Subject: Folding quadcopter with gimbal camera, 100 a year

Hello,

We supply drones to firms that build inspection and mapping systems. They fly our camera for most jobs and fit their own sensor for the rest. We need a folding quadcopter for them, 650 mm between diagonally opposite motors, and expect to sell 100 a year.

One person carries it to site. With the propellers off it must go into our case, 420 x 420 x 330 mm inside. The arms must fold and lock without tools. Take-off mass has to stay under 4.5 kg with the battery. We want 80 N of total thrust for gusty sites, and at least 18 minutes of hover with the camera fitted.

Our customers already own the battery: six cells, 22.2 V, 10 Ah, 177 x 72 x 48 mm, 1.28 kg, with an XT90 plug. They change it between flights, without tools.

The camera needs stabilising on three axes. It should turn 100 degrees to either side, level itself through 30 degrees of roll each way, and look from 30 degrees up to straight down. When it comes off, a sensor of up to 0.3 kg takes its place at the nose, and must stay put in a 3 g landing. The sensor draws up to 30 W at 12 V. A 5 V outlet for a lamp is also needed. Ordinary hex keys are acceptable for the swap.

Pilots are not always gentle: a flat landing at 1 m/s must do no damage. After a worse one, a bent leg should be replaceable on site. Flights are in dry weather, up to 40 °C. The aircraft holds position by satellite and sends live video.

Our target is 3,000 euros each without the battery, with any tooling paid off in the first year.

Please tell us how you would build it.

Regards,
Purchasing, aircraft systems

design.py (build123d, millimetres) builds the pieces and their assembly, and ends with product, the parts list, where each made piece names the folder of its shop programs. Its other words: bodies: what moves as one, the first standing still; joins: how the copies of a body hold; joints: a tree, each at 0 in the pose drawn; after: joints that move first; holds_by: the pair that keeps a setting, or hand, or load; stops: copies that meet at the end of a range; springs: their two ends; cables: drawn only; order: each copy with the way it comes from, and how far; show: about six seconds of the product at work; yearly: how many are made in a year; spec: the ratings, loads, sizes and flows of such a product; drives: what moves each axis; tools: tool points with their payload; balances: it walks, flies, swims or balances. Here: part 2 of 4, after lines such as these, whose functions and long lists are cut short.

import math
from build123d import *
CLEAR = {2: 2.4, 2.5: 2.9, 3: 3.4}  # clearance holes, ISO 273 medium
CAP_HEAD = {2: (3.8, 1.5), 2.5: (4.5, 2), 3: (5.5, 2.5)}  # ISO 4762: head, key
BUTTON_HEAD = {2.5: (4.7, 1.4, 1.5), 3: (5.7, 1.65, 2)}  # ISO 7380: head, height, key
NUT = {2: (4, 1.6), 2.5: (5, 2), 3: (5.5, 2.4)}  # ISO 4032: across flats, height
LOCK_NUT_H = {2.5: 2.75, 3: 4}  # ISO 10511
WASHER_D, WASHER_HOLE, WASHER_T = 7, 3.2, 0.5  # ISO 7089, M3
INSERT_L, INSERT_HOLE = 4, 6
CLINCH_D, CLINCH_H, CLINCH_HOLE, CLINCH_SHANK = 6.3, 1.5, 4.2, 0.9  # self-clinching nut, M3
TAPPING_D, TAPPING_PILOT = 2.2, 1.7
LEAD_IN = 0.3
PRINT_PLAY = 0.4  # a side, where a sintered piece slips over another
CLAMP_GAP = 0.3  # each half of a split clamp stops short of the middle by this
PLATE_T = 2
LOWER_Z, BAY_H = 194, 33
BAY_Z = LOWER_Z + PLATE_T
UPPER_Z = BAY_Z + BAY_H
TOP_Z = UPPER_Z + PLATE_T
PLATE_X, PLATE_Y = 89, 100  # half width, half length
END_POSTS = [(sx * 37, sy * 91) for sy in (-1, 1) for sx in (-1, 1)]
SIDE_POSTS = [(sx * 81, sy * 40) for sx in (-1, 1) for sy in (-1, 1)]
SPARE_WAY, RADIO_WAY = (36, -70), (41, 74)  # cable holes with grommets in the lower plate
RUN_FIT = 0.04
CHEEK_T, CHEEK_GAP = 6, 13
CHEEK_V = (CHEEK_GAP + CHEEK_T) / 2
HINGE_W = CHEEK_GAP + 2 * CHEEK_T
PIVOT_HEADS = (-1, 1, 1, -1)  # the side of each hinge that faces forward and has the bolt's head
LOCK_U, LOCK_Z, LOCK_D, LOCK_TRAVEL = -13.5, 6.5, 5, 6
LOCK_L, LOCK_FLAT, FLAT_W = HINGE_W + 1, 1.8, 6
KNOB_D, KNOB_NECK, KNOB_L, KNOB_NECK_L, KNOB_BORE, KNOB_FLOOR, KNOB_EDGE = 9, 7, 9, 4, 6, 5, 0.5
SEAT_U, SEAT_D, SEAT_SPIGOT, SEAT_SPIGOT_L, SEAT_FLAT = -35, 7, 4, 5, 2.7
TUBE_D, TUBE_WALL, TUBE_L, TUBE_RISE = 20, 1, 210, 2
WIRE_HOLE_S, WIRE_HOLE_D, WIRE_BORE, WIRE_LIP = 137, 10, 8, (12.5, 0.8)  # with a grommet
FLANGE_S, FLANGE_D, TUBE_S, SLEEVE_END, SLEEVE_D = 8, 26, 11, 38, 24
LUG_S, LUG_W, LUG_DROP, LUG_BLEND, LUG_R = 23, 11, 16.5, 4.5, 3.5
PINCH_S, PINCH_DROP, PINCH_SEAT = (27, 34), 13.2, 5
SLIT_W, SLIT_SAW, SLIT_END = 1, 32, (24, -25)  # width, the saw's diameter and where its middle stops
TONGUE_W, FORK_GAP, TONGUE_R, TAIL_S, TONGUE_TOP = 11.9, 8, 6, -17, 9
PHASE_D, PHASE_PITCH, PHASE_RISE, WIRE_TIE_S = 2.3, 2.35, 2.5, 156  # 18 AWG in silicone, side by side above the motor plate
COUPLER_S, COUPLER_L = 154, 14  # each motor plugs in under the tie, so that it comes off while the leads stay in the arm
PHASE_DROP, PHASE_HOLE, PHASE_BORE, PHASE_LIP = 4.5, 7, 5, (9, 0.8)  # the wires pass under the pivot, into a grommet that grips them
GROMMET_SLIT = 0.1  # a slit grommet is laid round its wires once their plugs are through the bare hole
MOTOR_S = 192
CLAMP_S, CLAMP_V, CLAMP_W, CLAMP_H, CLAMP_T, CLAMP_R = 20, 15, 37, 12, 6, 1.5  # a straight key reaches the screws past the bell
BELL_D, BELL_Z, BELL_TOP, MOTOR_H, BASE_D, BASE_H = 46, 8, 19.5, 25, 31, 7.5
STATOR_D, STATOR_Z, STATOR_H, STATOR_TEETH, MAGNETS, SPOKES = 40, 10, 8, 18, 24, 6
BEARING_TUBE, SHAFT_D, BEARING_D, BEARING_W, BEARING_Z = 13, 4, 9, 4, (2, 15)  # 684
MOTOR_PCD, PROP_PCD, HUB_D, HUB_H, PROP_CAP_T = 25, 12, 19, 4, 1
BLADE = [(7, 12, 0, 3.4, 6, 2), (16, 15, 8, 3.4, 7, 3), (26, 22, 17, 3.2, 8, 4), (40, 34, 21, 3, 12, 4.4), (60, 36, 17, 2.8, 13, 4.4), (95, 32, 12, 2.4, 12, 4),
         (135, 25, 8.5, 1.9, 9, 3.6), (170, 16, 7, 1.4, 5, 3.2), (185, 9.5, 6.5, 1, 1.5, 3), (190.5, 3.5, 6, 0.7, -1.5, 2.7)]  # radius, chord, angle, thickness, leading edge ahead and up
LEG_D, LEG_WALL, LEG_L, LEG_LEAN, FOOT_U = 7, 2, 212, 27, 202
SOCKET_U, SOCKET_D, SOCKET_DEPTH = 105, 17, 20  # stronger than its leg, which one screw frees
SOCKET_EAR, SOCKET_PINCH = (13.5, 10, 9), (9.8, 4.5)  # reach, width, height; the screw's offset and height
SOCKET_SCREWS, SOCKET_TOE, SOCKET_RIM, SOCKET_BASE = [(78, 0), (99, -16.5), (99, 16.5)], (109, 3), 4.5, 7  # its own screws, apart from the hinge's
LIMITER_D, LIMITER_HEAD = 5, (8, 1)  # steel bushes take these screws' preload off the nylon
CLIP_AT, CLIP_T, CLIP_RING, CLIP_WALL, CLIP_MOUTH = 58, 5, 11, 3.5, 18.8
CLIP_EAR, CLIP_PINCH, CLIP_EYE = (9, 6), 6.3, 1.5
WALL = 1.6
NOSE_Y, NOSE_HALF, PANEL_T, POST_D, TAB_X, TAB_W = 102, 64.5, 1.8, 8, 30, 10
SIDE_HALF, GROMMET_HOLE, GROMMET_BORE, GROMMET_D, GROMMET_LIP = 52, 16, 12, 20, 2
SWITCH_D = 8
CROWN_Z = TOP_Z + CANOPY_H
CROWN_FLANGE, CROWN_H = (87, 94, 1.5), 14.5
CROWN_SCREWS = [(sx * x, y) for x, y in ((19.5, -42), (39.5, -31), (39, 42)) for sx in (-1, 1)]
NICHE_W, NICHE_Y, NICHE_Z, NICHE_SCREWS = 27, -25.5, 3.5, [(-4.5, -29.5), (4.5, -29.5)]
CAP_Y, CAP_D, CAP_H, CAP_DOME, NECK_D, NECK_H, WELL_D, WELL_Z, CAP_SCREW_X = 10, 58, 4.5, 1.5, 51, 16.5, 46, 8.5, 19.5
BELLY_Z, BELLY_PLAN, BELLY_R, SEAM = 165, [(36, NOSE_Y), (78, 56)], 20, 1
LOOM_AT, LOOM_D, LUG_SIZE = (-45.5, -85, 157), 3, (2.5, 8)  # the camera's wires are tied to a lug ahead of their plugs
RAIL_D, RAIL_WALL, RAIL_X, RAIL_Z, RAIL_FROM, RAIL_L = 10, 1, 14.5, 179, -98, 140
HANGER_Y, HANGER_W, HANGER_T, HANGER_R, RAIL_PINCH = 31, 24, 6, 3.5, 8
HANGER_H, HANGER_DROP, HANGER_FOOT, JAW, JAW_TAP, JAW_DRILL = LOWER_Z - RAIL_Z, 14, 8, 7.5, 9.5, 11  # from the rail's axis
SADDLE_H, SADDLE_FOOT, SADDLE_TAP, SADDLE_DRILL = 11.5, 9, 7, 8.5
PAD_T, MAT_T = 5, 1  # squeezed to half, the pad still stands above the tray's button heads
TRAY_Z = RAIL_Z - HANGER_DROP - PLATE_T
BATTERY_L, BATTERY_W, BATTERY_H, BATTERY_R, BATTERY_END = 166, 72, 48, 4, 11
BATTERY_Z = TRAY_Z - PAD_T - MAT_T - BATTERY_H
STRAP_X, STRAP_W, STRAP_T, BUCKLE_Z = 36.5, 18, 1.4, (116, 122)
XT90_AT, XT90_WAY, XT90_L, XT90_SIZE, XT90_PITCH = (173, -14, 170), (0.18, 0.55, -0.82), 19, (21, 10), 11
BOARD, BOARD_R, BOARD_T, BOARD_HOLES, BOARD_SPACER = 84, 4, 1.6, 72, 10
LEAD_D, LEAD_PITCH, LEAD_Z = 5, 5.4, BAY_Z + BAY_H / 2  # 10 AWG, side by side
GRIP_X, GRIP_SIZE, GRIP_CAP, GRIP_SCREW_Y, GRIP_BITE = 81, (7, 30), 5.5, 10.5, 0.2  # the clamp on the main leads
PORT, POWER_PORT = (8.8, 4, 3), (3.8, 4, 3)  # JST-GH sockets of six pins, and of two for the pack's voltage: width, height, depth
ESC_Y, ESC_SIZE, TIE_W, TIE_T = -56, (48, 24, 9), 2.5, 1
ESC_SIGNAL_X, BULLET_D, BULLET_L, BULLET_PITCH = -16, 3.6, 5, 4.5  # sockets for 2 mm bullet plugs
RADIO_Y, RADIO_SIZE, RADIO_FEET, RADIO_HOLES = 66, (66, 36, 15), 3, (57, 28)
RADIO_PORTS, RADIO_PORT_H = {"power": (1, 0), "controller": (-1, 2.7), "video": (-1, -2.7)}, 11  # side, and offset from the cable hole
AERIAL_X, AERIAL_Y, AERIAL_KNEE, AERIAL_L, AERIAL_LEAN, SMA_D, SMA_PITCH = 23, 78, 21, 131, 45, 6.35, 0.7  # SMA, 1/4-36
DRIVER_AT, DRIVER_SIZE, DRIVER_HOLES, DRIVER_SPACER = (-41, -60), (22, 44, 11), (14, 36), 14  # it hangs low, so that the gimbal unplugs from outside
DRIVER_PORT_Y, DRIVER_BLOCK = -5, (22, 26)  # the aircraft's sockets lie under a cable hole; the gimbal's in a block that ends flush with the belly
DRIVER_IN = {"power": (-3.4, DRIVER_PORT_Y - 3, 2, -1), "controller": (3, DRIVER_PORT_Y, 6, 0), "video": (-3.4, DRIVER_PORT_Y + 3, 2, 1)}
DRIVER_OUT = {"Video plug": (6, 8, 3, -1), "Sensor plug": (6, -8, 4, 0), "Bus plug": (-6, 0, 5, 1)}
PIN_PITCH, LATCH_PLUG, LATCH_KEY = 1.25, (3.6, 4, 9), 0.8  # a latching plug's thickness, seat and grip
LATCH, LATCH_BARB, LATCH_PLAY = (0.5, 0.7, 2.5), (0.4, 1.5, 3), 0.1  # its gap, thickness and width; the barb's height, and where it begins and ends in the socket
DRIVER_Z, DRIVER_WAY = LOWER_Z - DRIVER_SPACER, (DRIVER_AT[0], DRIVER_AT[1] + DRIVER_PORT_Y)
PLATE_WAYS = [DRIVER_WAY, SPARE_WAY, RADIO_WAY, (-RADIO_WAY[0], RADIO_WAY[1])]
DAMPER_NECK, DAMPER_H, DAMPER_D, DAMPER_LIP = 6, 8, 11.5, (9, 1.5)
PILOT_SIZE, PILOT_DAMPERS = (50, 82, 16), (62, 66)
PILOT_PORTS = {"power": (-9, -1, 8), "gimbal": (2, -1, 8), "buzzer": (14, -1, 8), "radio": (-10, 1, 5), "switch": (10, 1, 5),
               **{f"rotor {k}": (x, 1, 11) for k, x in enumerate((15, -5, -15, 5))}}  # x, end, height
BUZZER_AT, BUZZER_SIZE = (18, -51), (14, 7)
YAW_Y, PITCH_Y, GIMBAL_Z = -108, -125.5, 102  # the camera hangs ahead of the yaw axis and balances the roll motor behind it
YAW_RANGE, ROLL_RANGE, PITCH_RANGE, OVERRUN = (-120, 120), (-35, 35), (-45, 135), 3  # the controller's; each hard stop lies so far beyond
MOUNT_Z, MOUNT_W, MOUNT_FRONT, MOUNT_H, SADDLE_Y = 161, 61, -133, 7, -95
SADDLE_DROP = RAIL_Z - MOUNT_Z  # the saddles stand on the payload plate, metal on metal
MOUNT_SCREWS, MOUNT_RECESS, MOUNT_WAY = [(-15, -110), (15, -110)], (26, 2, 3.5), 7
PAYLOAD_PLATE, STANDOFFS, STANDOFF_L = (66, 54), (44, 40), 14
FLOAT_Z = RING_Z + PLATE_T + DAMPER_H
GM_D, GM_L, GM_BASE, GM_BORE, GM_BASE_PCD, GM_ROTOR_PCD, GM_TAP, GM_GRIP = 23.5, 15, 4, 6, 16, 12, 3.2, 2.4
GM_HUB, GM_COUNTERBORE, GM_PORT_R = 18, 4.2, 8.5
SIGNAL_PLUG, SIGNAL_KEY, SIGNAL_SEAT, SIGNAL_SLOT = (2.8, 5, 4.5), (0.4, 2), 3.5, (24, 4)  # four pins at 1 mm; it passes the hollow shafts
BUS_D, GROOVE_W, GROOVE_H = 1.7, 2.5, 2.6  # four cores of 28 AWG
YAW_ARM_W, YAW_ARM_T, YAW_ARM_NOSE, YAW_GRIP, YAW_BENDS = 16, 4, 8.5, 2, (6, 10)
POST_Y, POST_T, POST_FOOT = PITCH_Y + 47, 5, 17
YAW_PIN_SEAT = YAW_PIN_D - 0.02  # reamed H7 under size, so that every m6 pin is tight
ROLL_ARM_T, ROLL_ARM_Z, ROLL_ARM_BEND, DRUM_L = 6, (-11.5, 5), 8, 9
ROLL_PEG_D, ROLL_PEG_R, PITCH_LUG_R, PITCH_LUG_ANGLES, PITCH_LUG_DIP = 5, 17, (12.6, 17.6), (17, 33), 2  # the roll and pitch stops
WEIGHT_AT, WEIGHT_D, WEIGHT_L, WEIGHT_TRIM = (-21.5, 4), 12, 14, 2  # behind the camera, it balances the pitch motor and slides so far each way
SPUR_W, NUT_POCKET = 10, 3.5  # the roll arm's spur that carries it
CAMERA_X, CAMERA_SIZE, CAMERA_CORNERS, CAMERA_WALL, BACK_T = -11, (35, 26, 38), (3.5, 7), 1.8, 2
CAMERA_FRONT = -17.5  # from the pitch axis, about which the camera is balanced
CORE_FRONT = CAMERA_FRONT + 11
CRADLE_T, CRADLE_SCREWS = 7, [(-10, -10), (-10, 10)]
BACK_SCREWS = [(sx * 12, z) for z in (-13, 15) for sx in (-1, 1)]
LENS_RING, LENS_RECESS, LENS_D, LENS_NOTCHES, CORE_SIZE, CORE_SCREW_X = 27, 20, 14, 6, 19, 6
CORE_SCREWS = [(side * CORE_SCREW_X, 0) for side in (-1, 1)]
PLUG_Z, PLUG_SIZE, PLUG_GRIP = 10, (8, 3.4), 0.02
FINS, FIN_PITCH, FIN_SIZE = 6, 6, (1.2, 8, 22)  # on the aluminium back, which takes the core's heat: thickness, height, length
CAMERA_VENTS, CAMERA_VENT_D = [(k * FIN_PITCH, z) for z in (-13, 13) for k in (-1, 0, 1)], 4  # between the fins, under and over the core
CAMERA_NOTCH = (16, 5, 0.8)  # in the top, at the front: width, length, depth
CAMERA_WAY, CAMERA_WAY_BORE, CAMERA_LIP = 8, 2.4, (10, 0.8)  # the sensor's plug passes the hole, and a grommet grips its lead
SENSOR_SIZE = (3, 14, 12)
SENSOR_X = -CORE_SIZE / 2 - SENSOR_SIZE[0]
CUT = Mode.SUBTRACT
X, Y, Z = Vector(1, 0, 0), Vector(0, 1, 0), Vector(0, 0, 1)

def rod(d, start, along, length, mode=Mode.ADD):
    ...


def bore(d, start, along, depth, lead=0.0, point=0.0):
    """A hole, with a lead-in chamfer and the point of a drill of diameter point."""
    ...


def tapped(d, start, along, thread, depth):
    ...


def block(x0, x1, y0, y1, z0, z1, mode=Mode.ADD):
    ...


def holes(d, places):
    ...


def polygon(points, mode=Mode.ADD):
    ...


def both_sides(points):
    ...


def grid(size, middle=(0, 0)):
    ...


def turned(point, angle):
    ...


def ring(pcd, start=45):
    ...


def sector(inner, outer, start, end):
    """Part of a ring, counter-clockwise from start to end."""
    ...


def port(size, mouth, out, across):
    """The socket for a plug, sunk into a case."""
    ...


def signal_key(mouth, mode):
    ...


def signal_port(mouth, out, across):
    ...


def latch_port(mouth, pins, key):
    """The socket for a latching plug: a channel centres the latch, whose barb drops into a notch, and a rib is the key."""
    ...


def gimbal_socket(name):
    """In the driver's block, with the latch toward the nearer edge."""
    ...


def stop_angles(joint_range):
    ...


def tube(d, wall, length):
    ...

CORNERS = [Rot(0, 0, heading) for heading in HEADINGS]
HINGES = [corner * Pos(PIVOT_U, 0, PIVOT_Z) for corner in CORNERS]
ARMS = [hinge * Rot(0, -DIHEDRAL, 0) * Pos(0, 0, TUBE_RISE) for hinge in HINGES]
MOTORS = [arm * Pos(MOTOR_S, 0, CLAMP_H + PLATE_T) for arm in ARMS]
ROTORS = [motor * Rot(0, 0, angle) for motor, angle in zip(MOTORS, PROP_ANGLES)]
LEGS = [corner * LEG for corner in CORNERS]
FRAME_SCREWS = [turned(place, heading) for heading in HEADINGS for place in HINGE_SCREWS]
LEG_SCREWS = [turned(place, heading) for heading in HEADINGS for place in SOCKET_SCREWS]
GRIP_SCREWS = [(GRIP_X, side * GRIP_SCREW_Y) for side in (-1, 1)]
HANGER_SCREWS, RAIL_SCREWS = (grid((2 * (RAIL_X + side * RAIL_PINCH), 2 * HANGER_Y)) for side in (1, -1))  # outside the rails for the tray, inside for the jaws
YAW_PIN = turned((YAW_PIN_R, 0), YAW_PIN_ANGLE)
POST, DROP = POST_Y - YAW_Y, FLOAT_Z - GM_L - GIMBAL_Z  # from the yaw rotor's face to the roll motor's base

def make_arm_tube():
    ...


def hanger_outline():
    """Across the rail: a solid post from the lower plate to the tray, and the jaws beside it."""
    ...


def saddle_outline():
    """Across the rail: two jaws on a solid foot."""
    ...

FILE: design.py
def rail_block(outline):
    """Round a rail that lies along y."""
    with BuildPart() as collar:
        extrude(Plane.XZ * outline, amount=HANGER_T / 2, both=True)
        for side in (-1, 1):
            bore(RAIL_D, (0, side * HANGER_T / 2, 0), -side * Y, HANGER_T, LEAD_IN)
    return collar.part


def make_rail_hanger():
    """The tray's screw passes through solid metal; a screw of its own draws the jaws shut."""
    with BuildPart() as hanger:
        add(rail_block(hanger_outline()))
        bore(CLEAR[3], (RAIL_PINCH, 0, -HANGER_DROP), Z, HANGER_DROP + HANGER_H)
        bore(CLEAR[3], (-RAIL_PINCH, 0, -JAW), Z, JAW)
        tapped(3, (-RAIL_PINCH, 0, 0), Z, JAW_TAP, JAW_DRILL)
        block(-HANGER_W, 0, -HANGER_T, HANGER_T, -SLIT_W / 2, SLIT_W / 2, CUT)
    return hanger.part


def make_rail_saddle():
    """It stays clamped on its rail when the payload plate comes off."""
    with BuildPart() as saddle:
        add(rail_block(saddle_outline()))
        for side in (-1, 1):
            tapped(3, (side * RAIL_PINCH, 0, -SADDLE_DROP), Z, SADDLE_TAP, SADDLE_DRILL)
        bore(CLEAR[3], (0, 0, RAIL_PINCH), X, JAW)
        bore(3, (0, 0, RAIL_PINCH), -X, JAW)
        block(-SLIT_W / 2, SLIT_W / 2, -HANGER_T, HANGER_T, 0, SADDLE_H, CUT)
    return saddle.part


def make_payload_mount():
    """About the yaw axis; z = 0 is its underside."""
    front, back = MOUNT_FRONT - YAW_Y, -NOSE_Y - 0.5 - YAW_Y
    with BuildPart() as mount:
        block(-MOUNT_W / 2, MOUNT_W / 2, front, back, 0, MOUNT_H)
        fillet(mount.edges().filter_by(Axis.Z).group_by(Axis.Y)[0], 3)
        chamfer(mount.edges().group_by(Axis.Z)[0], 0.8)
        block(-MOUNT_RECESS[0] / 2, MOUNT_RECESS[0] / 2, front, front + MOUNT_RECESS[1], 0, MOUNT_RECESS[2], CUT)
        block(-SEAM / 2, SEAM / 2, front, back, MOUNT_H - SEAM / 2, MOUNT_H, CUT)  # the belly's seam runs on over its top
        for x, y in grid(STANDOFFS)[:2]:
            bore(CLEAR[3], (x, y, 0), Z, MOUNT_H)
        for x, y in MOUNT_SCREWS:
            bore(CLEAR[2.5], (x, y - YAW_Y, 0), Z, MOUNT_H)
    return mount.part


def lead_grip(height):
    """Half of the clamp on the main leads, which lie along x; it stands from them to height."""
    with BuildPart() as grip:
        with BuildSketch(Plane.XY.offset(CLAMP_GAP)):
            RectangleRounded(*GRIP_SIZE, 2)
            holes(CLEAR[3], [(0, y) for _, y in GRIP_SCREWS])
        extrude(amount=height - CLAMP_GAP)
        for side in (-1, 1):
            bore(LEAD_D - 2 * GRIP_BITE, (-GRIP_SIZE[0] / 2, side * LEAD_PITCH / 2, 0), X, GRIP_SIZE[0])
    return grip.part


def make_lead_clamp():
    return lead_grip(LEAD_Z - BAY_Z)


def make_lead_clamp_cap():
    return lead_grip(GRIP_CAP)


# ---- Gimbal
def motor_seat(face, pcd, thickness, grip=GM_GRIP):
    """Four counterbored M2 holes for a gimbal motor; face lies on the motor and its z runs into the piece."""
    for x, y in ring(pcd):
        bore(CLEAR[2], face.from_local_coords((x, y, 0)), face.z_dir, grip)
        bore(GM_COUNTERBORE, face.from_local_coords((x, y, grip)), face.z_dir, thickness)


def yaw_arm_outline():
    """Seen from the side, about the yaw rotor's face."""
    back, foot = POST + POST_T, -DROP - POST_FOOT
    with BuildSketch() as outline:
        polygon([(-YAW_ARM_NOSE, 0), (back, 0), (back, foot), (POST, foot), (POST, -YAW_ARM_T), (-YAW_ARM_NOSE, -YAW_ARM_T)])
        for corner, radius in zip(((POST, -YAW_ARM_T), (back, 0)), YAW_BENDS):
            fillet(outline.vertices().sort_by_distance(corner)[0], radius)
        fillet([*outline.vertices().group_by(Axis.X)[0], *outline.vertices().group_by(Axis.Y)[0]], 1)
    return outline.sketch


def make_yaw_arm():
    with BuildPart() as arm:
        extrude(Plane.YZ * yaw_arm_outline(), amount=YAW_ARM_W / 2, both=True)
        block(-GROOVE_W / 2, GROOVE_W / 2, -YAW_ARM_NOSE, POST + POST_T, -GROOVE_H, 0, CUT)  # cable way
        motor_seat(Plane(origin=(0, 0, 0), x_dir=X, z_dir=-Z), GM_ROTOR_PCD, YAW_ARM_T, YAW_GRIP)
        bore(YAW_PIN_SEAT, (*YAW_PIN, 0), -Z, YAW_ARM_T, LEAD_IN)
        with BuildSketch(Plane(origin=(0, POST, -DROP), x_dir=Z, z_dir=Y)):
            SlotOverall(*SIGNAL_SLOT)  # behind the roll motor's sockets and shaft
            with Locations(*ring(GM_BASE_PCD)):
                Circle(CLEAR[2] / 2)
        extrude(amount=POST_T, mode=CUT)
    return arm.part


PITCH_ROTOR_X = CAMERA_X + CAMERA_SIZE[0] / 2 + CRADLE_T
PITCH_BASE_X = PITCH_ROTOR_X + GM_L
ROLL_FACE_Y = POST_Y - GM_L


def make_roll_arm():
    """About the roll rotor's face. Two pegs meet the flanks of the yaw arm's post; a lug runs in the cradle's recess; a slotted spur carries the weight."""
    reach, inner, outer, (low, high) = PITCH_Y - ROLL_FACE_Y, PITCH_BASE_X, PITCH_BASE_X + DRUM_L - 1, ROLL_ARM_Z
    drum = Plane(origin=(PITCH_BASE_X, reach, 0), x_dir=Y, z_dir=X)
    lean = stop_angles(ROLL_RANGE)[1] + math.degrees(math.asin((YAW_ARM_W + ROLL_PEG_D) / 2 / ROLL_PEG_R))
    pegs = [turned((0, -ROLL_PEG_R), side * lean) for side in (1, -1)]
    with BuildPart() as arm:
        rod(GM_D, drum.origin, X, DRUM_L)
        chamfer(arm.edges().group_by(Axis.X)[-1], 0.8)
        with BuildSketch(Plane.XY.offset(low)) as plan:
            polygon([(0, 0), (outer, 0), (outer, reach), (inner, reach), (inner, -ROLL_ARM_T), (0, -ROLL_ARM_T)])
            fillet([v for v in plan.vertices() if v.X > 1 and v.Y > reach + 1], ROLL_ARM_BEND)
        extrude(amount=high - low)
        with BuildSketch(Plane.XZ):
            Circle(-low)
            SlotCenterPoint((0, pegs[0][1]), pegs[0], ROLL_PEG_D + 3)
            with Locations(((WEIGHT_AT[0] - WEIGHT_TRIM) / 2, WEIGHT_AT[1])):
                SlotCenterToCenter(WEIGHT_TRIM - WEIGHT_AT[0], SPUR_W)
            with Locations(WEIGHT_AT):
                SlotCenterToCenter(2 * WEIGHT_TRIM, CLEAR[3], mode=CUT)
        extrude(amount=ROLL_ARM_T)
        with BuildSketch(Plane.XZ.offset(ROLL_ARM_T)):
            with Locations(WEIGHT_AT):
                RectangleRounded(2 * WEIGHT_TRIM + NUT[3][0] + 1.5, NUT[3][0] + 0.1, 1.5)
        extrude(amount=-NUT_POCKET, mode=CUT)
        for x, z in pegs:
            rod(ROLL_PEG_D, (x, 0, z), Y, GM_L + POST_T - 2)
        extrude(drum * sector(GM_D / 2 - 1, PITCH_LUG_R[1], *PITCH_LUG_ANGLES), amount=outer - inner, dir=X)
        extrude(drum * sector(*PITCH_LUG_R, *PITCH_LUG_ANGLES), amount=GM_L + PITCH_LUG_DIP, dir=-X)
        with BuildSketch(Plane.XY.offset(-GROOVE_W / 2)) as groove:  # cable way round the outside
            floor, end = outer - GROOVE_H, reach + GM_PORT_R
            polygon([(-GM_BORE / 2, 0), (inner + DRUM_L, 0), (inner + DRUM_L, end), (floor, end), (floor, -GROOVE_H), (-GM_BORE / 2, -GROOVE_H)])
            fillet(groove.vertices().sort_by_distance((floor, -GROOVE_H))[0], ROLL_ARM_BEND - GROOVE_H)
        extrude(amount=GROOVE_W, mode=CUT)
        block(inner, inner + DRUM_L, reach + GM_PORT_R - 3, reach + GM_PORT_R + 4.5, -SIGNAL_SLOT[1] / 2, SIGNAL_SLOT[1] / 2, CUT)  # behind the pitch motor's socket
        motor_seat(Plane(origin=(0, 0, 0), x_dir=X, z_dir=-Y), GM_ROTOR_PCD, ROLL_ARM_T)
        motor_seat(drum, GM_BASE_PCD, DRUM_L)
    return arm.part


def make_roll_weight():
    with BuildPart() as weight:
        rod(WEIGHT_D, (0, 0, 0), Z, WEIGHT_L)
        chamfer(weight.edges().filter_by(GeomType.CIRCLE), LEAD_IN)
        bore(CLEAR[3], (0, 0, 0), Z, WEIGHT_L)
    return weight.part


def make_camera_cradle():
    """About the pitch axis; x = 0 lies on the camera. The ends of the recess stop the roll arm's lug."""
    upward, downward = stop_angles(PITCH_RANGE)
    recess = sector(PITCH_LUG_R[0] - PRINT_PLAY, 2 * PITCH_LUG_R[1], PITCH_LUG_ANGLES[0] - downward, PITCH_LUG_ANGLES[1] - upward)
    with BuildPart() as cradle:
        for x, height, corner in ((0, 35, 4), (2.5, 35, 4), (CRADLE_T, 29, 2.5)):
            with BuildSketch(Plane.YZ.offset(x)) as outline:
                Rectangle(CAMERA_SIZE[1], height)
                chamfer(outline.vertices(), corner)
        loft(ruled=True)
        extrude(Plane.YZ.offset(CRADLE_T) * recess, amount=PITCH_LUG_DIP + 0.5, dir=-X, mode=CUT)
        motor_seat(Plane(origin=(CRADLE_T, 0, 0), x_dir=Y, z_dir=-X), GM_ROTOR_PCD, CRADLE_T)
        for y, z in CRADLE_SCREWS:
            bore(CLEAR[2], (0, y, z), X, CRADLE_T)
    return cradle.part


def camera_outline(wall):
    half, high = CAMERA_SIZE[0] / 2, CAMERA_SIZE[2] / 2
    upper, lower = CAMERA_CORNERS
    with BuildSketch(Plane.XZ) as outline:
        polygon(both_sides([(half - lower, -high), (half, lower - high), (half, high - upper), (half - upper, high)]))
        if wall:
            offset(amount=-wall, kind=Kind.INTERSECTION)
    return outline.sketch


CAMERA_BACK = CAMERA_FRONT + CAMERA_SIZE[1]


def make_camera_shell():
    """About the point where the lens axis crosses the pitch axis."""
    half = CAMERA_SIZE[0] / 2
    with BuildPart() as shell:
        extrude(Pos(0, CAMERA_FRONT, 0) * camera_outline(0), amount=CAMERA_SIZE[1], dir=Y)
        chamfer(shell.edges().group_by(Axis.Y)[0], 1.5)
        extrude(Pos(0, CAMERA_FRONT + 3, 0) * camera_outline(CAMERA_WALL), amount=CAMERA_SIZE[1], dir=Y, mode=CUT)
        rod(LENS_RING, (0, CAMERA_FRONT, 0), -Y, 3)
        chamfer(shell.edges().group_by(Axis.Y)[0], 0.8)
        bore(LENS_RECESS, (0, CAMERA_FRONT - 3, 0), Y, 2.5, 1)
        bore(LENS_D + 2 * PRINT_PLAY, (0, CAMERA_FRONT + 3, 0), -Y, 6, LEAD_IN)
        for x, z in BACK_SCREWS:
            rod(5.6, (x, CAMERA_BACK, z), -Y, 8)
            block(x, math.copysign(half - 1, x) if z > 0 else x * 1.2, CAMERA_BACK - 8, CAMERA_BACK, z - 1, z + 1)
            bore(TAPPING_PILOT, (x, CAMERA_BACK, z), -Y, 6.5)
        for y, z in CRADLE_SCREWS:
            rod(5.6, (half - 1, y, z), -X, 6.5)
            bore(TAPPING_PILOT, (half, y, z), -X, 6.8)
        block(-half, CAMERA_WALL - half, -PLUG_SIZE[0] / 2 - 0.3, PLUG_SIZE[0] / 2 + 0.3, PLUG_Z - PLUG_SIZE[1] / 2 - 0.3, PLUG_Z + PLUG_SIZE[1] / 2 + 0.3, CUT)
        bore(CAMERA_WAY, (-half, 0, 0), X, CAMERA_WALL)
        block(-CAMERA_NOTCH[0] / 2, CAMERA_NOTCH[0] / 2, CAMERA_FRONT, CAMERA_FRONT + CAMERA_NOTCH[1], CAMERA_SIZE[2] / 2 - CAMERA_NOTCH[2], CAMERA_SIZE[2], CUT)
    return shell.part


def make_camera_back():
    """The core is screwed flat on it, with thermal paste."""
    with BuildPart() as back:
        extrude(camera_outline(0), amount=BACK_T, dir=Y)
        with BuildSketch(Plane.XZ.offset(-BACK_T)):
            with GridLocations(FIN_PITCH, 0, FINS, 1):
                Rectangle(FIN_SIZE[0], FIN_SIZE[2])
        extrude(amount=-FIN_SIZE[1])
        for d, places in ((CLEAR[2], BACK_SCREWS + CORE_SCREWS), (CAMERA_VENT_D, CAMERA_VENTS)):
            for x, z in places:
                bore(d, (x, 0, z), Y, BACK_T)
    return back.part


# ---- Bought units
def make_motor_base():
    with BuildPart() as base:
        rod(BASE_D, (0, 0, 0), Z, BASE_H)
        chamfer(base.edges().group_by(Axis.Z)[-1], 1)
        rod(BEARING_TUBE, (0, 0, 0), Z, BEARING_Z[1] + BEARING_W)
        bore(BEARING_D - 1.5, (0, 0, 0), Z, MOTOR_H)
        bore(BEARING_D, (0, 0, 0), Z, BEARING_Z[0] + BEARING_W)
        bore(BEARING_D, (0, 0, BEARING_Z[1]), Z, BEARING_W)
        for x, y in ring(MOTOR_PCD):
            bore(3, (x, y, 0), Z, 5)
    return base.part


def make_motor_stator():
    with BuildPart() as stator:
        with BuildSketch(Plane.XY.offset(STATOR_Z)):
            Circle(STATOR_D / 2)
            with PolarLocations(STATOR_D * 0.42, STATOR_TEETH, 180 / STATOR_TEETH):
                Rectangle(STATOR_D / 4, 1.2, mode=CUT)
            Circle(BEARING_TUBE / 2, mode=CUT)
        extrude(amount=STATOR_H)
        with PolarLocations(STATOR_D * 0.39, STATOR_TEETH):
            with Locations((0, 0, STATOR_Z + STATOR_H / 2)):
                Box(6, 3, STATOR_H + 2.6)  # coils
    return stator.part


def make_motor_bearing():
    return tube(BEARING_D, (BEARING_D - SHAFT_D - RUN_FIT) / 2, BEARING_W)


def make_motor_bell():
    rim, hub = BELL_D / 2, HUB_D / 2 - 0.5
    with BuildPart() as bell:
        with BuildSketch(Plane.XZ):
            polygon([(0, 1), (3, 1), (3, BEARING_Z[0] - 0.1), (SHAFT_D / 2, BEARING_Z[0] - 0.1), (SHAFT_D / 2, BEARING_Z[1] + BEARING_W), (2.8, BEARING_Z[1] + BEARING_W), (2.8, 20.5),
                     (hub, 20.5), (hub, MOTOR_H - 2.4), (rim - 1.4, BELL_TOP - 0.6), (rim - 1.4, BELL_Z), (rim, BELL_Z), (rim, BELL_TOP), (rim - 1, BELL_TOP + 1), (hub, MOTOR_H - 0.6), (hub, MOTOR_H),
                     (SHAFT_D / 2, MOTOR_H), (SHAFT_D / 2, MOTOR_H + HUB_H + 0.5), (SHAFT_D / 2 - 0.4, MOTOR_H + HUB_H + 0.9), (0, MOTOR_H + HUB_H + 0.9)])
        revolve(axis=Axis.Z)
        with BuildSketch(Plane.XY.offset(BELL_TOP - 1)) as windows:
            Circle(rim - 1.8)
            Circle(hub + 1, mode=CUT)
            with PolarLocations(rim / 2, SPOKES):
                Rectangle(rim, 3.5, mode=CUT)
            fillet(windows.vertices(), 1.5)
        extrude(amount=MOTOR_H, mode=CUT)
        with PolarLocations(STATOR_D / 2 + 1.2, MAGNETS):
            with Locations((0, 0, STATOR_Z + STATOR_H / 2)):
                Box(1.8, 4.2, STATOR_H)  # magnets
        for side in (-1, 1):
            bore(3, (side * PROP_PCD / 2, 0, MOTOR_H), -Z, 4.5)
    return bell.part


def make_left_propeller():
    """Turns counter-clockwise, seen from above. Hub: 4 mm bore, two M3 holes 12 apart."""
    with BuildPart() as blade:
        for radius, chord, angle, thick, ahead, up in BLADE:
            camber = 0.05 * chord * (radius > HUB_D)
            upper, lower = ([Vector(turned((-chord * t, camber * 4 * t * (1 - t) + side * thick / 2 * h), angle)) + Vector(ahead, up)
                             for t, h in ((0.08, 0.7), (0.3, 1), (0.65, 0.75), (1, 0.25))] for side in (1, -1))
            with BuildSketch(Plane.YZ.offset(radius)):
                with BuildLine():
                    Spline(*upper[::-1], Vector(ahead, up), *lower)
                    Line(lower[-1], upper[-1])
                make_face()
        loft()
    with BuildPart() as propeller:
        with PolarLocations(0, 2):
            add(blade.part)
        rod(HUB_D + 0.6, (0, 0, -5), Z, 15, CUT)
        rod(HUB_D + 1, (0, 0, 0), Z, HUB_H)
        for d, x in ((SHAFT_D, 0), (3.2, -PROP_PCD / 2), (3.2, PROP_PCD / 2)):
            bore(d, (x, 0, 0), Z, HUB_H)
    return propeller.part


def make_right_propeller():
    with BuildPart() as propeller:
        add(make_left_propeller())
        mirror(about=Plane.XZ, mode=Mode.REPLACE)
    return propeller.part


def make_gimbal_stator():
    with BuildPart() as stator:
        rod(GM_D, (0, 0, 0), Z, GM_BASE)
        rod(GM_HUB - 6, (0, 0, 0), Z, GM_BASE + 1)
        rod(GM_HUB, (0, 0, GM_BASE + 1), Z, 6)
        bore(GM_BORE + 2 + RUN_FIT, (0, 0, 0), Z, GM_L)
        for x, y in ring(GM_BASE_PCD):
            bore(2, (x, y, 0), Z, GM_BASE)
        for side in (-1, 1):
            signal_port((0, side * GM_PORT_R, 0), -Z, X)  # supply and bus, in and out
    return stator.part


def make_gimbal_rotor():
    with BuildPart() as rotor:
        rod(GM_D, (0, 0, GM_BASE + 0.3), Z, GM_L - GM_BASE - 0.3)
        chamfer(rotor.edges().group_by(Axis.Z)[-1], 0.6)
        bore(GM_HUB + 0.6, (0, 0, 0), Z, GM_L - GM_TAP - 0.3)
        rod(GM_BORE + 2, (0, 0, 0.5), Z, GM_L - 0.5)
        bore(GM_BORE, (0, 0, 0), Z, GM_L)
        for x, y in ring(GM_ROTOR_PCD):
            bore(2, (x, y, GM_L), -Z, GM_TAP + 0.3)
    return rotor.part


def make_camera_core():
    half = CORE_SIZE / 2
    with BuildPart() as core:
        block(-half, half, CORE_FRONT, CAMERA_BACK, -half, half)
        block(-15.5, -half + 1, -5, 5, PLUG_Z - 2.4, PLUG_Z + 2.1)
        block(-15.5, -11.5, -PLUG_SIZE[0] / 2, PLUG_SIZE[0] / 2, PLUG_Z - PLUG_SIZE[1] / 2, PLUG_Z + PLUG_SIZE[1] / 2, CUT)
        rod(LENS_D, (0, CORE_FRONT, 0), -Y, CORE_FRONT - CAMERA_FRONT + 2)
        bore(LENS_D - 4.5, (0, CAMERA_FRONT - 2, 0), Y, 1.2, 1)
        with BuildSketch(Plane.XZ.offset(2 - CAMERA_FRONT)):
            with PolarLocations(LENS_D / 2, LENS_NOTCHES):
                Circle(1)
        extrude(amount=-2, mode=CUT)
        with Locations((0, CAMERA_FRONT + 5.2, 0)):
            Sphere(6.8, rotation=(90, 0, 0))  # front glass
        for x, z in CORE_SCREWS:
            bore(2, (x, CAMERA_BACK, z), -Y, 4)
    return core.part


def make_camera_plug():
    with BuildPart() as plug:
        block(-7, 6, -PLUG_SIZE[0] / 2 - PLUG_GRIP, PLUG_SIZE[0] / 2 + PLUG_GRIP, -PLUG_SIZE[1] / 2, PLUG_SIZE[1] / 2)
        block(-7, -0.5, -5, 5, -2.6, 2.6)
        rod(3.4, (-7, 0, 0), -X, 13)
    return plug.part


def make_camera_sensor():
    """On the core's side; its lead is potted in, on the pitch axis."""
    with BuildPart() as sensor:
        block(SENSOR_X, SENSOR_X + SENSOR_SIZE[0], CORE_FRONT, CORE_FRONT + SENSOR_SIZE[1], -SENSOR_SIZE[2] / 2, SENSOR_SIZE[2] / 2)
    return sensor.part


def make_signal_plug():
    """z = 0 is the mouth of its socket."""
    thick, wide, long = SIGNAL_PLUG
    with BuildPart() as plug:
        block(-thick / 2, thick / 2, -wide / 2 - PLUG_GRIP, wide / 2 + PLUG_GRIP, -SIGNAL_SEAT, long - SIGNAL_SEAT)
        signal_key(Plane.XY, CUT)
    return plug.part


def make_latch_plug(name):
    """z = 0 is the mouth of its socket. Pinching the grip frees the latch."""
    (thick, seat, grip), (gap, arm, wide), (barb, begin, end), (pins, key) = LATCH_PLUG, LATCH, LATCH_BARB, DRIVER_OUT[name][2:]
    half, inner, outer = (pins + 1) * PIN_PITCH / 2, thick / 2 + gap, thick / 2 + gap + arm
    with BuildPart() as plug:
        block(-thick / 2, thick / 2, -half, half, -seat, grip)
        chamfer(plug.edges().group_by(Axis.Z)[0], LEAD_IN)
        block(-thick, LATCH_KEY - thick / 2, key - LATCH_KEY / 2 - LATCH_PLAY, key + LATCH_KEY / 2 + LATCH_PLAY, -seat, 0, CUT)
        with BuildSketch(Plane.XZ):
            polygon([(0, grip), (outer, grip), (outer, -begin), (outer + barb, -begin), (outer, -end), (inner, -end), (inner, grip - 2 * arm), (0, grip - 2 * arm)])
        extrude(amount=wide / 2, both=True)
    return plug.part


def make_damper():
    """z = 0 lies on the lower plate."""
    neck, (lip, high) = DAMPER_NECK / 2, DAMPER_LIP
    with BuildPart() as damper:
        with BuildSketch(Plane.XZ):
            with BuildLine():
                for z, way in ((0, -1), (DAMPER_H, 1)):
                    Polyline((lip / 2 - 0.5, z), (neck, z), (neck, z + way * PLATE_T), (lip / 2, z + way * PLATE_T), (neck, z + way * (PLATE_T + high)), (neck - 1.2, z + way * (PLATE_T + high)), (neck - 1.2, z - way))
                ThreePointArc((lip / 2 - 0.5, 0), (DAMPER_D / 2, DAMPER_H / 2), (lip / 2 - 0.5, DAMPER_H))
                ThreePointArc((neck - 1.2, 1), (DAMPER_D / 2 - 1.5, DAMPER_H / 2), (neck - 1.2, DAMPER_H - 1))
            make_face()
        revolve(axis=Axis.Z)
    return damper.part


def make_battery():
    with BuildPart() as battery:
        for x, less in ((-BATTERY_L / 2, 3), (2 - BATTERY_L / 2, 0), (BATTERY_L / 2, 0), (BATTERY_L / 2 + BATTERY_END, 24)):
            with BuildSketch(Plane.YZ.offset(x)):
                with Locations((0, BATTERY_H / 2)):
                    RectangleRounded(BATTERY_W - less, BATTERY_H - less, BATTERY_R)
        loft(ruled=True)
    return battery.part


def make_battery_strap():
    """Round battery, mat, pad and tray, and doubled under the battery; z = 0 is the battery's underside."""
    height = BATTERY_H + MAT_T + PAD_T + PLATE_T
    with BuildPart() as strap:
        with BuildSketch(Plane.YZ) as section:
            with Locations((0, height / 2 - STRAP_T / 2)):
                Rectangle(BATTERY_W + 2 * STRAP_T, height + 3 * STRAP_T)
            fillet(section.vertices().group_by(Axis.Y)[0], BATTERY_R)
            fillet(section.vertices().group_by(Axis.Y)[-1], STRAP_T)
        extrude(amount=STRAP_W / 2, both=True)
        with BuildSketch(Plane.YZ) as inside:
            with Locations((0, height / 2)):
                Rectangle(BATTERY_W, height)
            fillet(inside.vertices().group_by(Axis.Y)[0], BATTERY_R)
        extrude(amount=STRAP_W, both=True, mode=CUT)
    return strap.part


def make_buckle():
    """y = 0 is the battery's face."""
    with BuildPart() as buckle:
        with BuildSketch(Plane.XZ):
            RectangleRounded(STRAP_W + 5, 13, 3)
        extrude(amount=STRAP_T + 2.5)
        block(-STRAP_W / 2, STRAP_W / 2, -10, 0, -10, 10, CUT)
        block(-STRAP_W / 2, STRAP_W / 2, -STRAP_T - 1, -STRAP_T, -0.8, 0.8)
    return buckle.part


def make_buckle_roller():
    with BuildPart() as roller:
        block(-STRAP_W / 2, STRAP_W / 2, -STRAP_T - 2.2, -STRAP_T, -1.5, 1.5)
        fillet(roller.edges().filter_by(Axis.X).group_by(Axis.Y)[0], 1)
        block(-STRAP_W / 2, STRAP_W / 2, -STRAP_T - 1, -STRAP_T, -0.8, 0.8, CUT)
    return roller.part


def xt90_outline(less):
    with BuildSketch() as outline:
        Rectangle(XT90_SIZE[0] - less, XT90_SIZE[1] - less)
        chamfer(outline.vertices().group_by(Axis.X)[0], 2.5)  # the key
    return outline.sketch


def make_main_plug():
    with BuildPart() as plug:
        extrude(xt90_outline(0), amount=XT90_L + 3, dir=Z)
        extrude(Pos(0, 0, XT90_L - 7) * xt90_outline(2.4), amount=10, dir=Z, mode=CUT)
        for side in (-1, 1):
            block(-5, 6, side * (XT90_SIZE[1] / 2 - 0.5), side * XT90_SIZE[1], 4, 11, CUT)  # finger grips
    return plug.part

def make_battery_plug():
    with BuildPart() as plug:
        extrude(Pos(0, 0, XT90_L - 7) * xt90_outline(2.4), amount=10, dir=Z)
        extrude(Pos(0, 0, XT90_L + 3) * xt90_outline(0), amount=XT90_L - 7, dir=Z)
    return plug.part


def make_balance_plug():
    with BuildPart() as plug:
        block(-10, 10, -3, 3, 0, 17)  # JST-XH, seven pins, in its guard
        chamfer(plug.edges().filter_by(Axis.Y).group_by(Axis.Z)[0], 2.5)
        with Locations((0, 0, 17)):
            with GridLocations(2.5, 0, 7, 1):
                Box(1.4, 2, 6, mode=CUT)
    return plug.part


def make_payload_plug():
    with BuildPart() as plug:
        block(-5, 5, -3.5, 3.5, 5, 17)
        chamfer(plug.edges().filter_by(Axis.Y).group_by(Axis.Z)[0], 2.5)
        rod(4.5, (0, 0, 0), Z, 5)
        block(-3.8, 3.8, -2.3, 2.3, 12, 17, CUT)
    return plug.part


def make_lamp_plug():
    with BuildPart() as plug:
        block(-3, 3, -2, 2, 0, 13)
        block(-2.4, 2.4, -1.4, 1.4, 13, 16)
    return plug.part


def cased(size, corner):
    with BuildPart() as case:
        with BuildSketch():
            RectangleRounded(*size[:2], corner)
        extrude(amount=size[2])
        chamfer(case.edges().group_by(Axis.Z)[-1], 1)
    return case.part


def make_speed_controller():
    with BuildPart() as controller:
        block(-ESC_SIZE[0] / 2, ESC_SIZE[0] / 2, -ESC_SIZE[1] / 2, ESC_SIZE[1] / 2, 0, ESC_SIZE[2])
        fillet(controller.edges().filter_by(Axis.X), 2)
        for lane in (-1, 0, 1):
            bore(BULLET_D, (ESC_SIZE[0] / 2, lane * BULLET_PITCH, ESC_SIZE[2] / 2), -X, BULLET_L)
        port(PORT, (ESC_SIGNAL_X, 0, ESC_SIZE[2]), Z, Y)
    return controller.part


def make_cable_tie():
    width, height = ESC_SIZE[1], ESC_SIZE[2] + PLATE_T
    with BuildPart() as tie:
        with BuildSketch(Plane.YZ):
            with Locations((0, height / 2 - PLATE_T)):
                RectangleRounded(width + 2 * TIE_T, height + 2 * TIE_T, 2)
                RectangleRounded(width, height, 1, mode=CUT)
        extrude(amount=TIE_W / 2, both=True)
        block(-2.3, 2.3, -width / 2 - 3.5, -width / 2, 3, 7)
    return tie.part


def make_flight_controller():
    with BuildPart() as pilot:
        add(cased(PILOT_SIZE, 5))
        with Locations((0, 0, PILOT_SIZE[2])):
            with GridLocations(28, 13, 2, 5):
                Box(11, PORT[1], 2 * PORT[2], mode=CUT)
        for x, end, z in PILOT_PORTS.values():
            port(PORT, (x, end * PILOT_SIZE[1] / 2, z), end * Y, X)
    return pilot.part


def make_radio():
    """z = 0 lies on the lower plate's underside; the aerial sockets point up."""
    with BuildPart() as radio:
        with Locations((0, 0, RADIO_FEET)):
            add(cased(RADIO_SIZE, 3))
        for x, y in grid(RADIO_HOLES):
            rod(7, (x, y, 0), Z, RADIO_FEET)
            bore(3, (x, y, 0), Z, 6)
        for side in (-1, 1):
            rod(SMA_D, (side * AERIAL_X, AERIAL_Y - RADIO_Y, RADIO_FEET), Z, LOWER_Z - BELLY_Z + 6 - RADIO_FEET)
        with Locations((0, -5, RADIO_FEET + RADIO_SIZE[2])):
            with GridLocations(4, 0, 13, 1):
                Box(2, 20, 5, mode=CUT)  # cooling fins
        for name, (side, y) in RADIO_PORTS.items():
            port(POWER_PORT if name == "power" else PORT, (-side * RADIO_SIZE[0] / 2, RADIO_WAY[1] + y - RADIO_Y, RADIO_PORT_H), X, Z)
    return radio.part


def make_aerial():
    """Hangs from z = 0 and leans to +x."""
    along = Vector(math.sin(math.radians(AERIAL_LEAN)), 0, -math.cos(math.radians(AERIAL_LEAN)))
    knee = Vector(0, 0, -AERIAL_KNEE)
    with BuildPart() as aerial:
        rod(5.5, knee, along, AERIAL_L)
        fillet(aerial.edges().filter_by(GeomType.CIRCLE).sort_by(Axis.X)[-1], 2)
        rod(8, knee, along, 30)
        rod(9, (0, 0, 0), -Z, AERIAL_KNEE)
        rod(11, knee - Y * 5, Y, 10)
        bore(SMA_D, (0, 0, 0), -Z, 6)
    return aerial.part


def make_gimbal_driver():
    """z = 0 lies on its spacers, with the aircraft's sockets; the gimbal's are in the opposite face."""
    with BuildPart() as driver:
        add(cased(DRIVER_SIZE, 3))
        with BuildSketch():
            RectangleRounded(*DRIVER_BLOCK, 3)
        extrude(amount=DRIVER_Z - BELLY_Z)
        for x, y in grid(DRIVER_HOLES):
            bore(3, (x, y, 0), Z, 6)
        for x, y, pins, key in DRIVER_IN.values():
            latch_port(Pos(x, y, 0) * Rot(180, 0, 0), pins, key)
        for name, (_, _, pins, key) in DRIVER_OUT.items():
            latch_port(gimbal_socket(name), pins, key)
    return driver.part


def make_satellite_receiver():
    with BuildPart() as receiver:
        with BuildSketch():
            RectangleRounded(30, 30, 4)
        extrude(amount=4.5)
        block(-12.5, 12.5, -12.5, 12.5, 4.5, 8.5)  # ceramic patch
    return receiver.part


def make_buzzer():
    with BuildPart() as buzzer:
        rod(BUZZER_SIZE[0], (0, 0, 0), Z, BUZZER_SIZE[1])
        bore(2, (0, 0, BUZZER_SIZE[1]), -Z, 2)
    return buzzer.part


def make_safety_switch():
    with BuildPart() as switch:
        rod(SWITCH_D + 3, (0, 0, 0), Z, 1.5)
        rod(SWITCH_D - 2, (0, 0, 0), Z, 3)
        rod(SWITCH_D, (0, 0, 0), -Z, 13)
    return switch.part


def make_grommet():
    with BuildPart() as grommet:
        rod(GROMMET_D, (0, 0, -GROMMET_LIP), Z, PLATE_T + 2 * GROMMET_LIP)
        fillet(grommet.edges().filter_by(GeomType.CIRCLE), 1.2)
        add(tube(GROMMET_D + 2, (GROMMET_D + 2 - GROMMET_HOLE) / 2, PLATE_T), mode=CUT)
        bore(GROMMET_BORE, (0, 0, -GROMMET_LIP), Z, PLATE_T + 2 * GROMMET_LIP)
    return grommet.part


def make_arm_grommet():
    """As it lies in the tube's wall; the tube runs along x."""
    lip, high = WIRE_LIP
    with BuildPart() as grommet:
        with BuildSketch(Plane.YZ):
            Circle(TUBE_D / 2 + high)
            Circle(TUBE_D / 2 - TUBE_WALL - high, mode=CUT)
        extrude(amount=lip, both=True)
        rod(lip, (0, 0, 0), Z, TUBE_D, Mode.INTERSECT)
        add(Pos(TUBE_S - WIRE_HOLE_S, 0, 0) * make_arm_tube(), mode=CUT)
        bore(WIRE_BORE, (0, 0, 0), Z, TUBE_D)
    return grommet.part


def make_sleeve_grommet():
    """As it lies in the sleeve's flange, with its outer lip pressed between the prongs."""
    (lip, high), groove = PHASE_LIP, TUBE_S - FLANGE_S
    with BuildPart() as grommet:
        with BuildSketch(Plane.XY) as section:
            polygon([(-high, PHASE_BORE / 2), (groove + high, PHASE_BORE / 2), (groove + high, lip / 2), (groove, lip / 2), (groove, PHASE_HOLE / 2), (0, PHASE_HOLE / 2), (0, lip / 2), (-high, lip / 2)])
            fillet(section.vertices().group_by(Axis.Y)[0], high)
        revolve(axis=Axis.X)
        for side in (-1, 1):
            block(-high, 0, side * FORK_GAP / 2, side * lip, -lip, lip, CUT)
        block(-high, groove + high, -GROMMET_SLIT / 2, GROMMET_SLIT / 2, 0, lip, CUT)
    return grommet.part


def make_camera_grommet():
    """z = 0 is the inside of the camera's wall."""
    lip, high = CAMERA_LIP
    with BuildPart() as grommet:
        rod(lip, (0, 0, -high), Z, CAMERA_WALL + 2 * high)
        fillet(grommet.edges().filter_by(GeomType.CIRCLE), high / 2)
        add(tube(lip, (lip - CAMERA_WAY) / 2, CAMERA_WALL), mode=CUT)
        bore(CAMERA_WAY_BORE, (0, 0, -high), Z, CAMERA_WALL + 2 * high)
        block(0, lip, -GROMMET_SLIT / 2, GROMMET_SLIT / 2, -high, CAMERA_WALL + high, CUT)
    return grommet.part


def make_phase_coupler():
    """A bullet plug in its socket."""
    with BuildPart() as coupler:
        rod(BULLET_D, (0, 0, 0), X, COUPLER_L)
        chamfer(coupler.edges().filter_by(GeomType.CIRCLE), 0.5)
    return coupler.part


def make_wire_tie():
    """Round the three couplers of a motor."""
    with BuildPart() as tie:
        with BuildSketch(Plane.YZ):
            SlotCenterToCenter(2 * BULLET_D, BULLET_D + TIE_T)
            SlotCenterToCenter(2 * BULLET_D, BULLET_D, mode=CUT)
        extrude(amount=TIE_W / 2, both=True)
        block(-1.8, 1.8, -1.8, 1.8, BULLET_D / 2, BULLET_D / 2 + 2)
    return tie.part


def make_loom_tie():
    """Round the camera's wires and the foot of the belly's lug; x = 0 is the face between them."""
    width = LOOM_D + LUG_SIZE[0]
    with BuildPart() as tie:
        with BuildSketch(Plane.XZ):
            with Locations((width / 2 - LOOM_D, 0)):
                RectangleRounded(width + TIE_T, LOOM_D + TIE_T, 1)
                Rectangle(width, LOOM_D, mode=CUT)
        extrude(amount=TIE_W / 2, both=True)
        block(LUG_SIZE[0], LUG_SIZE[0] + 2.5, -1.8, 1.8, -1.8, 1.8)
    return tie.part


# ---- Standard parts
def hex_socket(key, top, depth):
    with BuildSketch(Plane.XY.offset(top)) as socket:
        RegularPolygon(key / 2, 6, major_radius=False)
    extrude(socket.sketch, amount=-depth, mode=CUT)


def make_cap_screw(d, length):
    with BuildPart() as screw:
        rod(CAP_HEAD[d][0], (0, 0, 0), Z, d)
        rod(d, (0, 0, 0), -Z, length)
        hex_socket(CAP_HEAD[d][1], d, d / 2)
    return screw.part


def make_button_screw(d, length):
    head, height, key = BUTTON_HEAD[d]
    with BuildPart() as screw:
        with BuildSketch(Plane.XZ):
            with BuildLine():
                Polyline((head / 2, 0.2), (head / 2, 0), (d / 2, 0), (d / 2, -length), (0, -length), (0, height), (key * 0.65, height))
                RadiusArc((key * 0.65, height), (head / 2, 0.2), head * 0.6)
            make_face()
        revolve(axis=Axis.Z)
        hex_socket(key, height, height * 0.6)
    return screw.part


def make_tapping_screw(length):
    with BuildPart() as screw:
        rod(4.2, (0, 0, 0), Z, 1.8)
        fillet(screw.edges().group_by(Axis.Z)[-1], 0.8)
        rod(TAPPING_D, (0, 0, 0), -Z, length)
    return screw.part


def hexagon(d, flats, height, collar=0.0):
    with BuildPart() as nut:
        with BuildSketch():
            RegularPolygon(flats / 2, 6, major_radius=False)
        extrude(amount=height)
        if collar:
            rod(flats - 0.3, (0, 0, 0), Z, collar)
        bore(d, (0, 0, 0), Z, max(height, collar))
    return nut.part


def make_nut(d):
    return hexagon(d, *NUT[d])


def make_lock_nut(d=3):
    return hexagon(d, *NUT[d], LOCK_NUT_H[d])


def make_insert(d):
    with BuildPart() as insert:
        rod(d + 1, (0, 0, 0), -Z, INSERT_L)
        bore(d, (0, 0, 0), -Z, INSERT_L)
    return insert.part


def make_spacer(length, hole=3):
    return tube(6, (6 - hole) / 2, length)


def make_dowel(d, length):
    with BuildPart() as dowel:
        rod(d, (0, 0, 0), Z, length)
    return dowel.part


def make_clinch_nut():
    with BuildPart() as nut:
        rod(CLINCH_D, (0, 0, 0), Z, CLINCH_H)
        rod(CLINCH_HOLE, (0, 0, 0), -Z, CLINCH_SHANK)
        bore(3, (0, 0, -CLINCH_SHANK), Z, CLINCH_SHANK + CLINCH_H)
    return nut.part


def make_limiter():
    """z = 0 is the face of the head that bears on the nylon."""
    with BuildPart() as limiter:
        rod(LIMITER_HEAD[0], (0, 0, 0), Z, LIMITER_HEAD[1])
        rod(LIMITER_D, (0, 0, 0), -Z, SOCKET_BASE)
        bore(3.2, (0, 0, -SOCKET_BASE), Z, SOCKET_BASE + LIMITER_HEAD[1])
    return limiter.part


# ---- Where the copies stand
def facing(point, way, across=None):
    """A place whose z points along way."""
    return Plane(origin=point, z_dir=way, x_dir=across).location


def up(places, z):
    return [Pos(x, y, z) for x, y in places]


def down(places, z):
    return [Pos(x, y, z) * Rot(180, 0, 0) for x, y in places]


def each(frames, *places):
    return [frame * place for frame in frames for place in places]


ACROSS = Rot(90, 0, 0)  # a piece's z along -v
PINCH = (-SOCKET_PINCH[0], LEG_L - SOCKET_DEPTH + SOCKET_PINCH[1])
YAW_BASE = facing((0, YAW_Y, FLOAT_Z), -Z, -X)
ROLL_BASE = facing((0, POST_Y, GIMBAL_Z), -Y, X)
PITCH_BASE = facing((PITCH_BASE_X, PITCH_Y, GIMBAL_Z), -X, Z)
GIMBAL_MOTORS = [YAW_BASE, ROLL_BASE, PITCH_BASE]
CAMERA = Pos(CAMERA_X, PITCH_Y, GIMBAL_Z)
WEIGHT = facing((WEIGHT_AT[0], ROLL_FACE_Y, GIMBAL_Z + WEIGHT_AT[1]), Y, X)
XT90 = facing(XT90_AT, XT90_WAY, Vector(XT90_WAY).cross(Vector(1, 0.3, 0)))
BALANCE_PLUG = facing((114, -12, 118), (0.87, 0, -0.5), (0.5, 0, 0.87))
PAYLOAD_PLUG = facing((73.5, -65, 107), (0.28, 0, -0.96), (0.96, 0, 0.28))
LAMP_PLUG = facing((-98, -12, 166), (-0.17, 0, -0.98), (0.98, 0, -0.17))
SIDES = [Rot(0, 0, -90), Rot(0, 0, 90)]
BUCKLES = [Pos(side * STRAP_X, -BATTERY_W / 2, z) for side, z in zip((-1, 1), BUCKLE_Z)]
STANDOFF_AT = grid(STANDOFFS, (0, YAW_Y))
RAILS = [Pos(side * RAIL_X, 0, RAIL_Z) * Rot(0, 0, 90 - 90 * side) for side in (-1, 1)]
BOARD_AT = grid((BOARD_HOLES, BOARD_HOLES))
DRIVER = Pos(*DRIVER_AT, DRIVER_Z) * Rot(0, 180, 0)
PHASE_TOP = CLAMP_H + PLATE_T + PHASE_RISE
MOTOR_IN, MOTOR_OUT = (facing((0, side * GM_PORT_R, 0), -Z, X) for side in (1, -1))
SIGNAL_PLUGS = {  # where each plug sits, and in what
    "yaw in": (YAW_BASE * MOTOR_IN, "Gimbal stator-1"), "yaw out": (YAW_BASE * MOTOR_OUT, "Gimbal stator-1"),
    "roll in": (ROLL_BASE * MOTOR_IN, "Gimbal stator-2"), "roll out": (ROLL_BASE * MOTOR_OUT, "Gimbal stator-2"),
    "pitch in": (PITCH_BASE * MOTOR_IN, "Gimbal stator-3"),
}

AT = {
    "Lower plate": [Pos(0, 0, LOWER_Z)],
    "Upper plate": [Pos(0, 0, UPPER_Z)],
    "Hinge cheek": each(HINGES, *[Pos(0, side * CHEEK_V + CHEEK_T / 2, 0) * ACROSS for side in (-1, 1)]),
    "Arm sleeve": ARMS,
    "Pivot pin": each(HINGES, facing((0, -HINGE_W / 2, 0), Y)),
    "Pivot shim": each(HINGES, *[facing((0, side * CHEEK_GAP / 2, 0), -side * Y) for side in (-1, 1)]),
    "Pivot washer": each(HINGES, *[facing((0, side * HINGE_W / 2, 0), side * Y) for side in (-1, 1)]),
    "Pivot screw": [hinge * facing((0, side * (HINGE_W / 2 + WASHER_T), 0), side * Y) for hinge, side in zip(HINGES, PIVOT_HEADS)],
    "Pivot nut": [hinge * facing((0, -side * (HINGE_W / 2 + WASHER_T), 0), -side * Y) for hinge, side in zip(HINGES, PIVOT_HEADS)],
    "Lock pin": each(HINGES, Pos(LOCK_U, 0, LOCK_Z) * ACROSS),
    "Guide rod": each(HINGES, facing((LOCK_U + 2, 0, LOCK_Z), -X)),
    "Lock spring": each(HINGES, facing((SEAT_U + SEAT_FLAT, 0, LOCK_Z), X)),
    "Spring seat": each(HINGES, Pos(SEAT_U, 0, LOCK_Z) * ACROSS),
    "Lock knob": each(HINGES, *[facing((LOCK_U, side * LOCK_L / 2, LOCK_Z), side * Y) for side in (-1, 1)]),
    "Knob screw": each(HINGES, *[facing((LOCK_U, side * (LOCK_L / 2 + KNOB_FLOOR), LOCK_Z), side * Y) for side in (-1, 1)]),
    "Upper hinge screw": up(FRAME_SCREWS, TOP_Z),
    "Lower hinge screw": down(FRAME_SCREWS, LOWER_Z),
    "Arm tube": each(ARMS, Pos(TUBE_S, 0, 0)),
    "Arm grommet": each(ARMS, Pos(WIRE_HOLE_S, 0, 0)),
    "Sleeve grommet": each(ARMS, Pos(FLANGE_S, 0, -PHASE_DROP)),
    "Wire tie": each(ARMS, Pos(WIRE_TIE_S, 0, PHASE_TOP)),
    "Phase coupler": each(ARMS, *[Pos(COUPLER_S, lane * BULLET_D, PHASE_TOP) for lane in (-1, 0, 1)]),
    "Sleeve screw": each(ARMS, *[facing((s, -LUG_W / 2, -PINCH_DROP), -Y) for s in PINCH_S]),
    "Tube clamp": each(ARMS, *[facing((MOTOR_S + end * CLAMP_S, 0, 0), X, side * Y) for side in (1, -1) for end in (-1, 1)]),
    "Motor plate": each(ARMS, Pos(MOTOR_S, 0, CLAMP_H)),
    "Clamp screw": each(MOTORS, *up(grid((2 * CLAMP_S, 2 * CLAMP_V)), 0)),
    "Clamp nut": each(ARMS, *down(grid((2 * CLAMP_S, 2 * CLAMP_V), (MOTOR_S, 0)), -CLAMP_H)),
    "Motor base": MOTORS,
    "Motor stator": MOTORS,
    "Motor bearing": each(MOTORS, *[Pos(0, 0, z) for z in BEARING_Z]),
    "Motor bell": ROTORS,
    "Motor screw": each(MOTORS, *down(ring(MOTOR_PCD), -PLATE_T)),
    "Left propeller": each(ROTORS[0::2], Pos(0, 0, MOTOR_H)),
    "Right propeller": each(ROTORS[1::2], Pos(0, 0, MOTOR_H)),
    "Propeller cap": each(ROTORS, Pos(0, 0, MOTOR_H + HUB_H)),
    "Propeller screw": each(ROTORS, *up([(-PROP_PCD / 2, 0), (PROP_PCD / 2, 0)], MOTOR_H + HUB_H + PROP_CAP_T)),
    "Leg socket": each(CORNERS, Pos(SOCKET_U, 0, LOWER_Z)),
    "Clinch nut": up(LEG_SCREWS, BAY_Z),
    "Limiter": down(LEG_SCREWS, LOWER_Z - SOCKET_BASE),
    "Base screw": down(LEG_SCREWS, LOWER_Z - SOCKET_BASE - LIMITER_HEAD[1]),
    "Leg": LEGS,
    "Socket screw": each(LEGS, facing((PINCH[0], -SOCKET_EAR[1] / 2, PINCH[1]), -Y)),
    "Socket nut": each(LEGS, facing((PINCH[0], SOCKET_EAR[1] / 2, PINCH[1]), Y, Z)),
    "Arm clip": each(LEGS, Pos(0, 0, CLIP_AT)),
    "Clip screw": each(LEGS, facing((-CLIP_PINCH, -CLIP_EAR[1] / 2, CLIP_AT), -Y)),
    "Clip nut": each(LEGS, facing((-CLIP_PINCH, CLIP_EAR[1] / 2, CLIP_AT), Y, Z)),
    "Nose panel": [Pos(0, 0, BAY_Z)],
    "Tail panel": [Pos(0, 0, BAY_Z) * Rot(0, 0, 180)],
    "Side panel": each(SIDES, Pos(0, 0, BAY_Z)),
    "Grommet": each(SIDES, facing((0, -PLATE_X, LEAD_Z), Y)) + up(PLATE_WAYS, LOWER_Z),
    "Safety switch": [facing((0, NOSE_Y, BAY_Z + BAY_H / 2), Y)],
    "Switch nut": [facing((0, NOSE_Y - PANEL_T, BAY_Z + BAY_H / 2), -Y)],
    "Panel insert": up(END_POSTS + SIDE_POSTS, UPPER_Z) + down(END_POSTS + SIDE_POSTS, BAY_Z),
    "Panel screw": up(END_POSTS, TOP_Z) + down(SIDE_POSTS, LOWER_Z),
    "Left belly": [Pos(0, 0, BELLY_Z)],
    "Right belly": [Pos(0, 0, BELLY_Z)],
    "Belly screw": down(END_POSTS, LOWER_Z - PLATE_T),
    "Canopy": [Pos(0, 0, TOP_Z)],
    "Canopy screw": up(SIDE_POSTS, TOP_Z + PLATE_T),
    "Canopy insert": up(CROWN_SCREWS + NICHE_SCREWS, CROWN_Z),
    "Crown": [Pos(0, 0, CROWN_Z)],
    "Crown screw": up(CROWN_SCREWS, CROWN_Z + CROWN_FLANGE[2]),
    "Niche screw": up(NICHE_SCREWS, CROWN_Z + NICHE_Z),
    "Satellite receiver": [Pos(0, CAP_Y, CROWN_Z + WELL_Z)],
    "Antenna cap": [Pos(0, CAP_Y, CROWN_Z + NECK_H)],
    "Cap screw": down([(-CAP_SCREW_X, CAP_Y), (CAP_SCREW_X, CAP_Y)], CROWN_Z + WELL_Z - WALL),
    "Rail hanger": [Pos(0, side * HANGER_Y, 0) * rail for side in (-1, 1) for rail in RAILS],
    "Payload rail": [facing((side * RAIL_X, RAIL_FROM, RAIL_Z), Y) for side in (-1, 1)],
    "Battery tray": [Pos(0, 0, TRAY_Z)],
    "Hanger screw": down(HANGER_SCREWS, TRAY_Z),
    "Hanger nut": up(HANGER_SCREWS, BAY_Z),
    "Rail screw": down(RAIL_SCREWS, RAIL_Z - JAW) + each([Pos(0, SADDLE_Y, 0) * rail for rail in RAILS], facing((JAW, 0, RAIL_PINCH), X)),
    "Battery pad": [Pos(0, 0, TRAY_Z - PAD_T)],
    "Battery mat": [Pos(0, 0, BATTERY_Z + BATTERY_H)],
    "Battery": [Pos(0, 0, BATTERY_Z)],
    "Battery strap": up([(-STRAP_X, 0), (STRAP_X, 0)], BATTERY_Z),
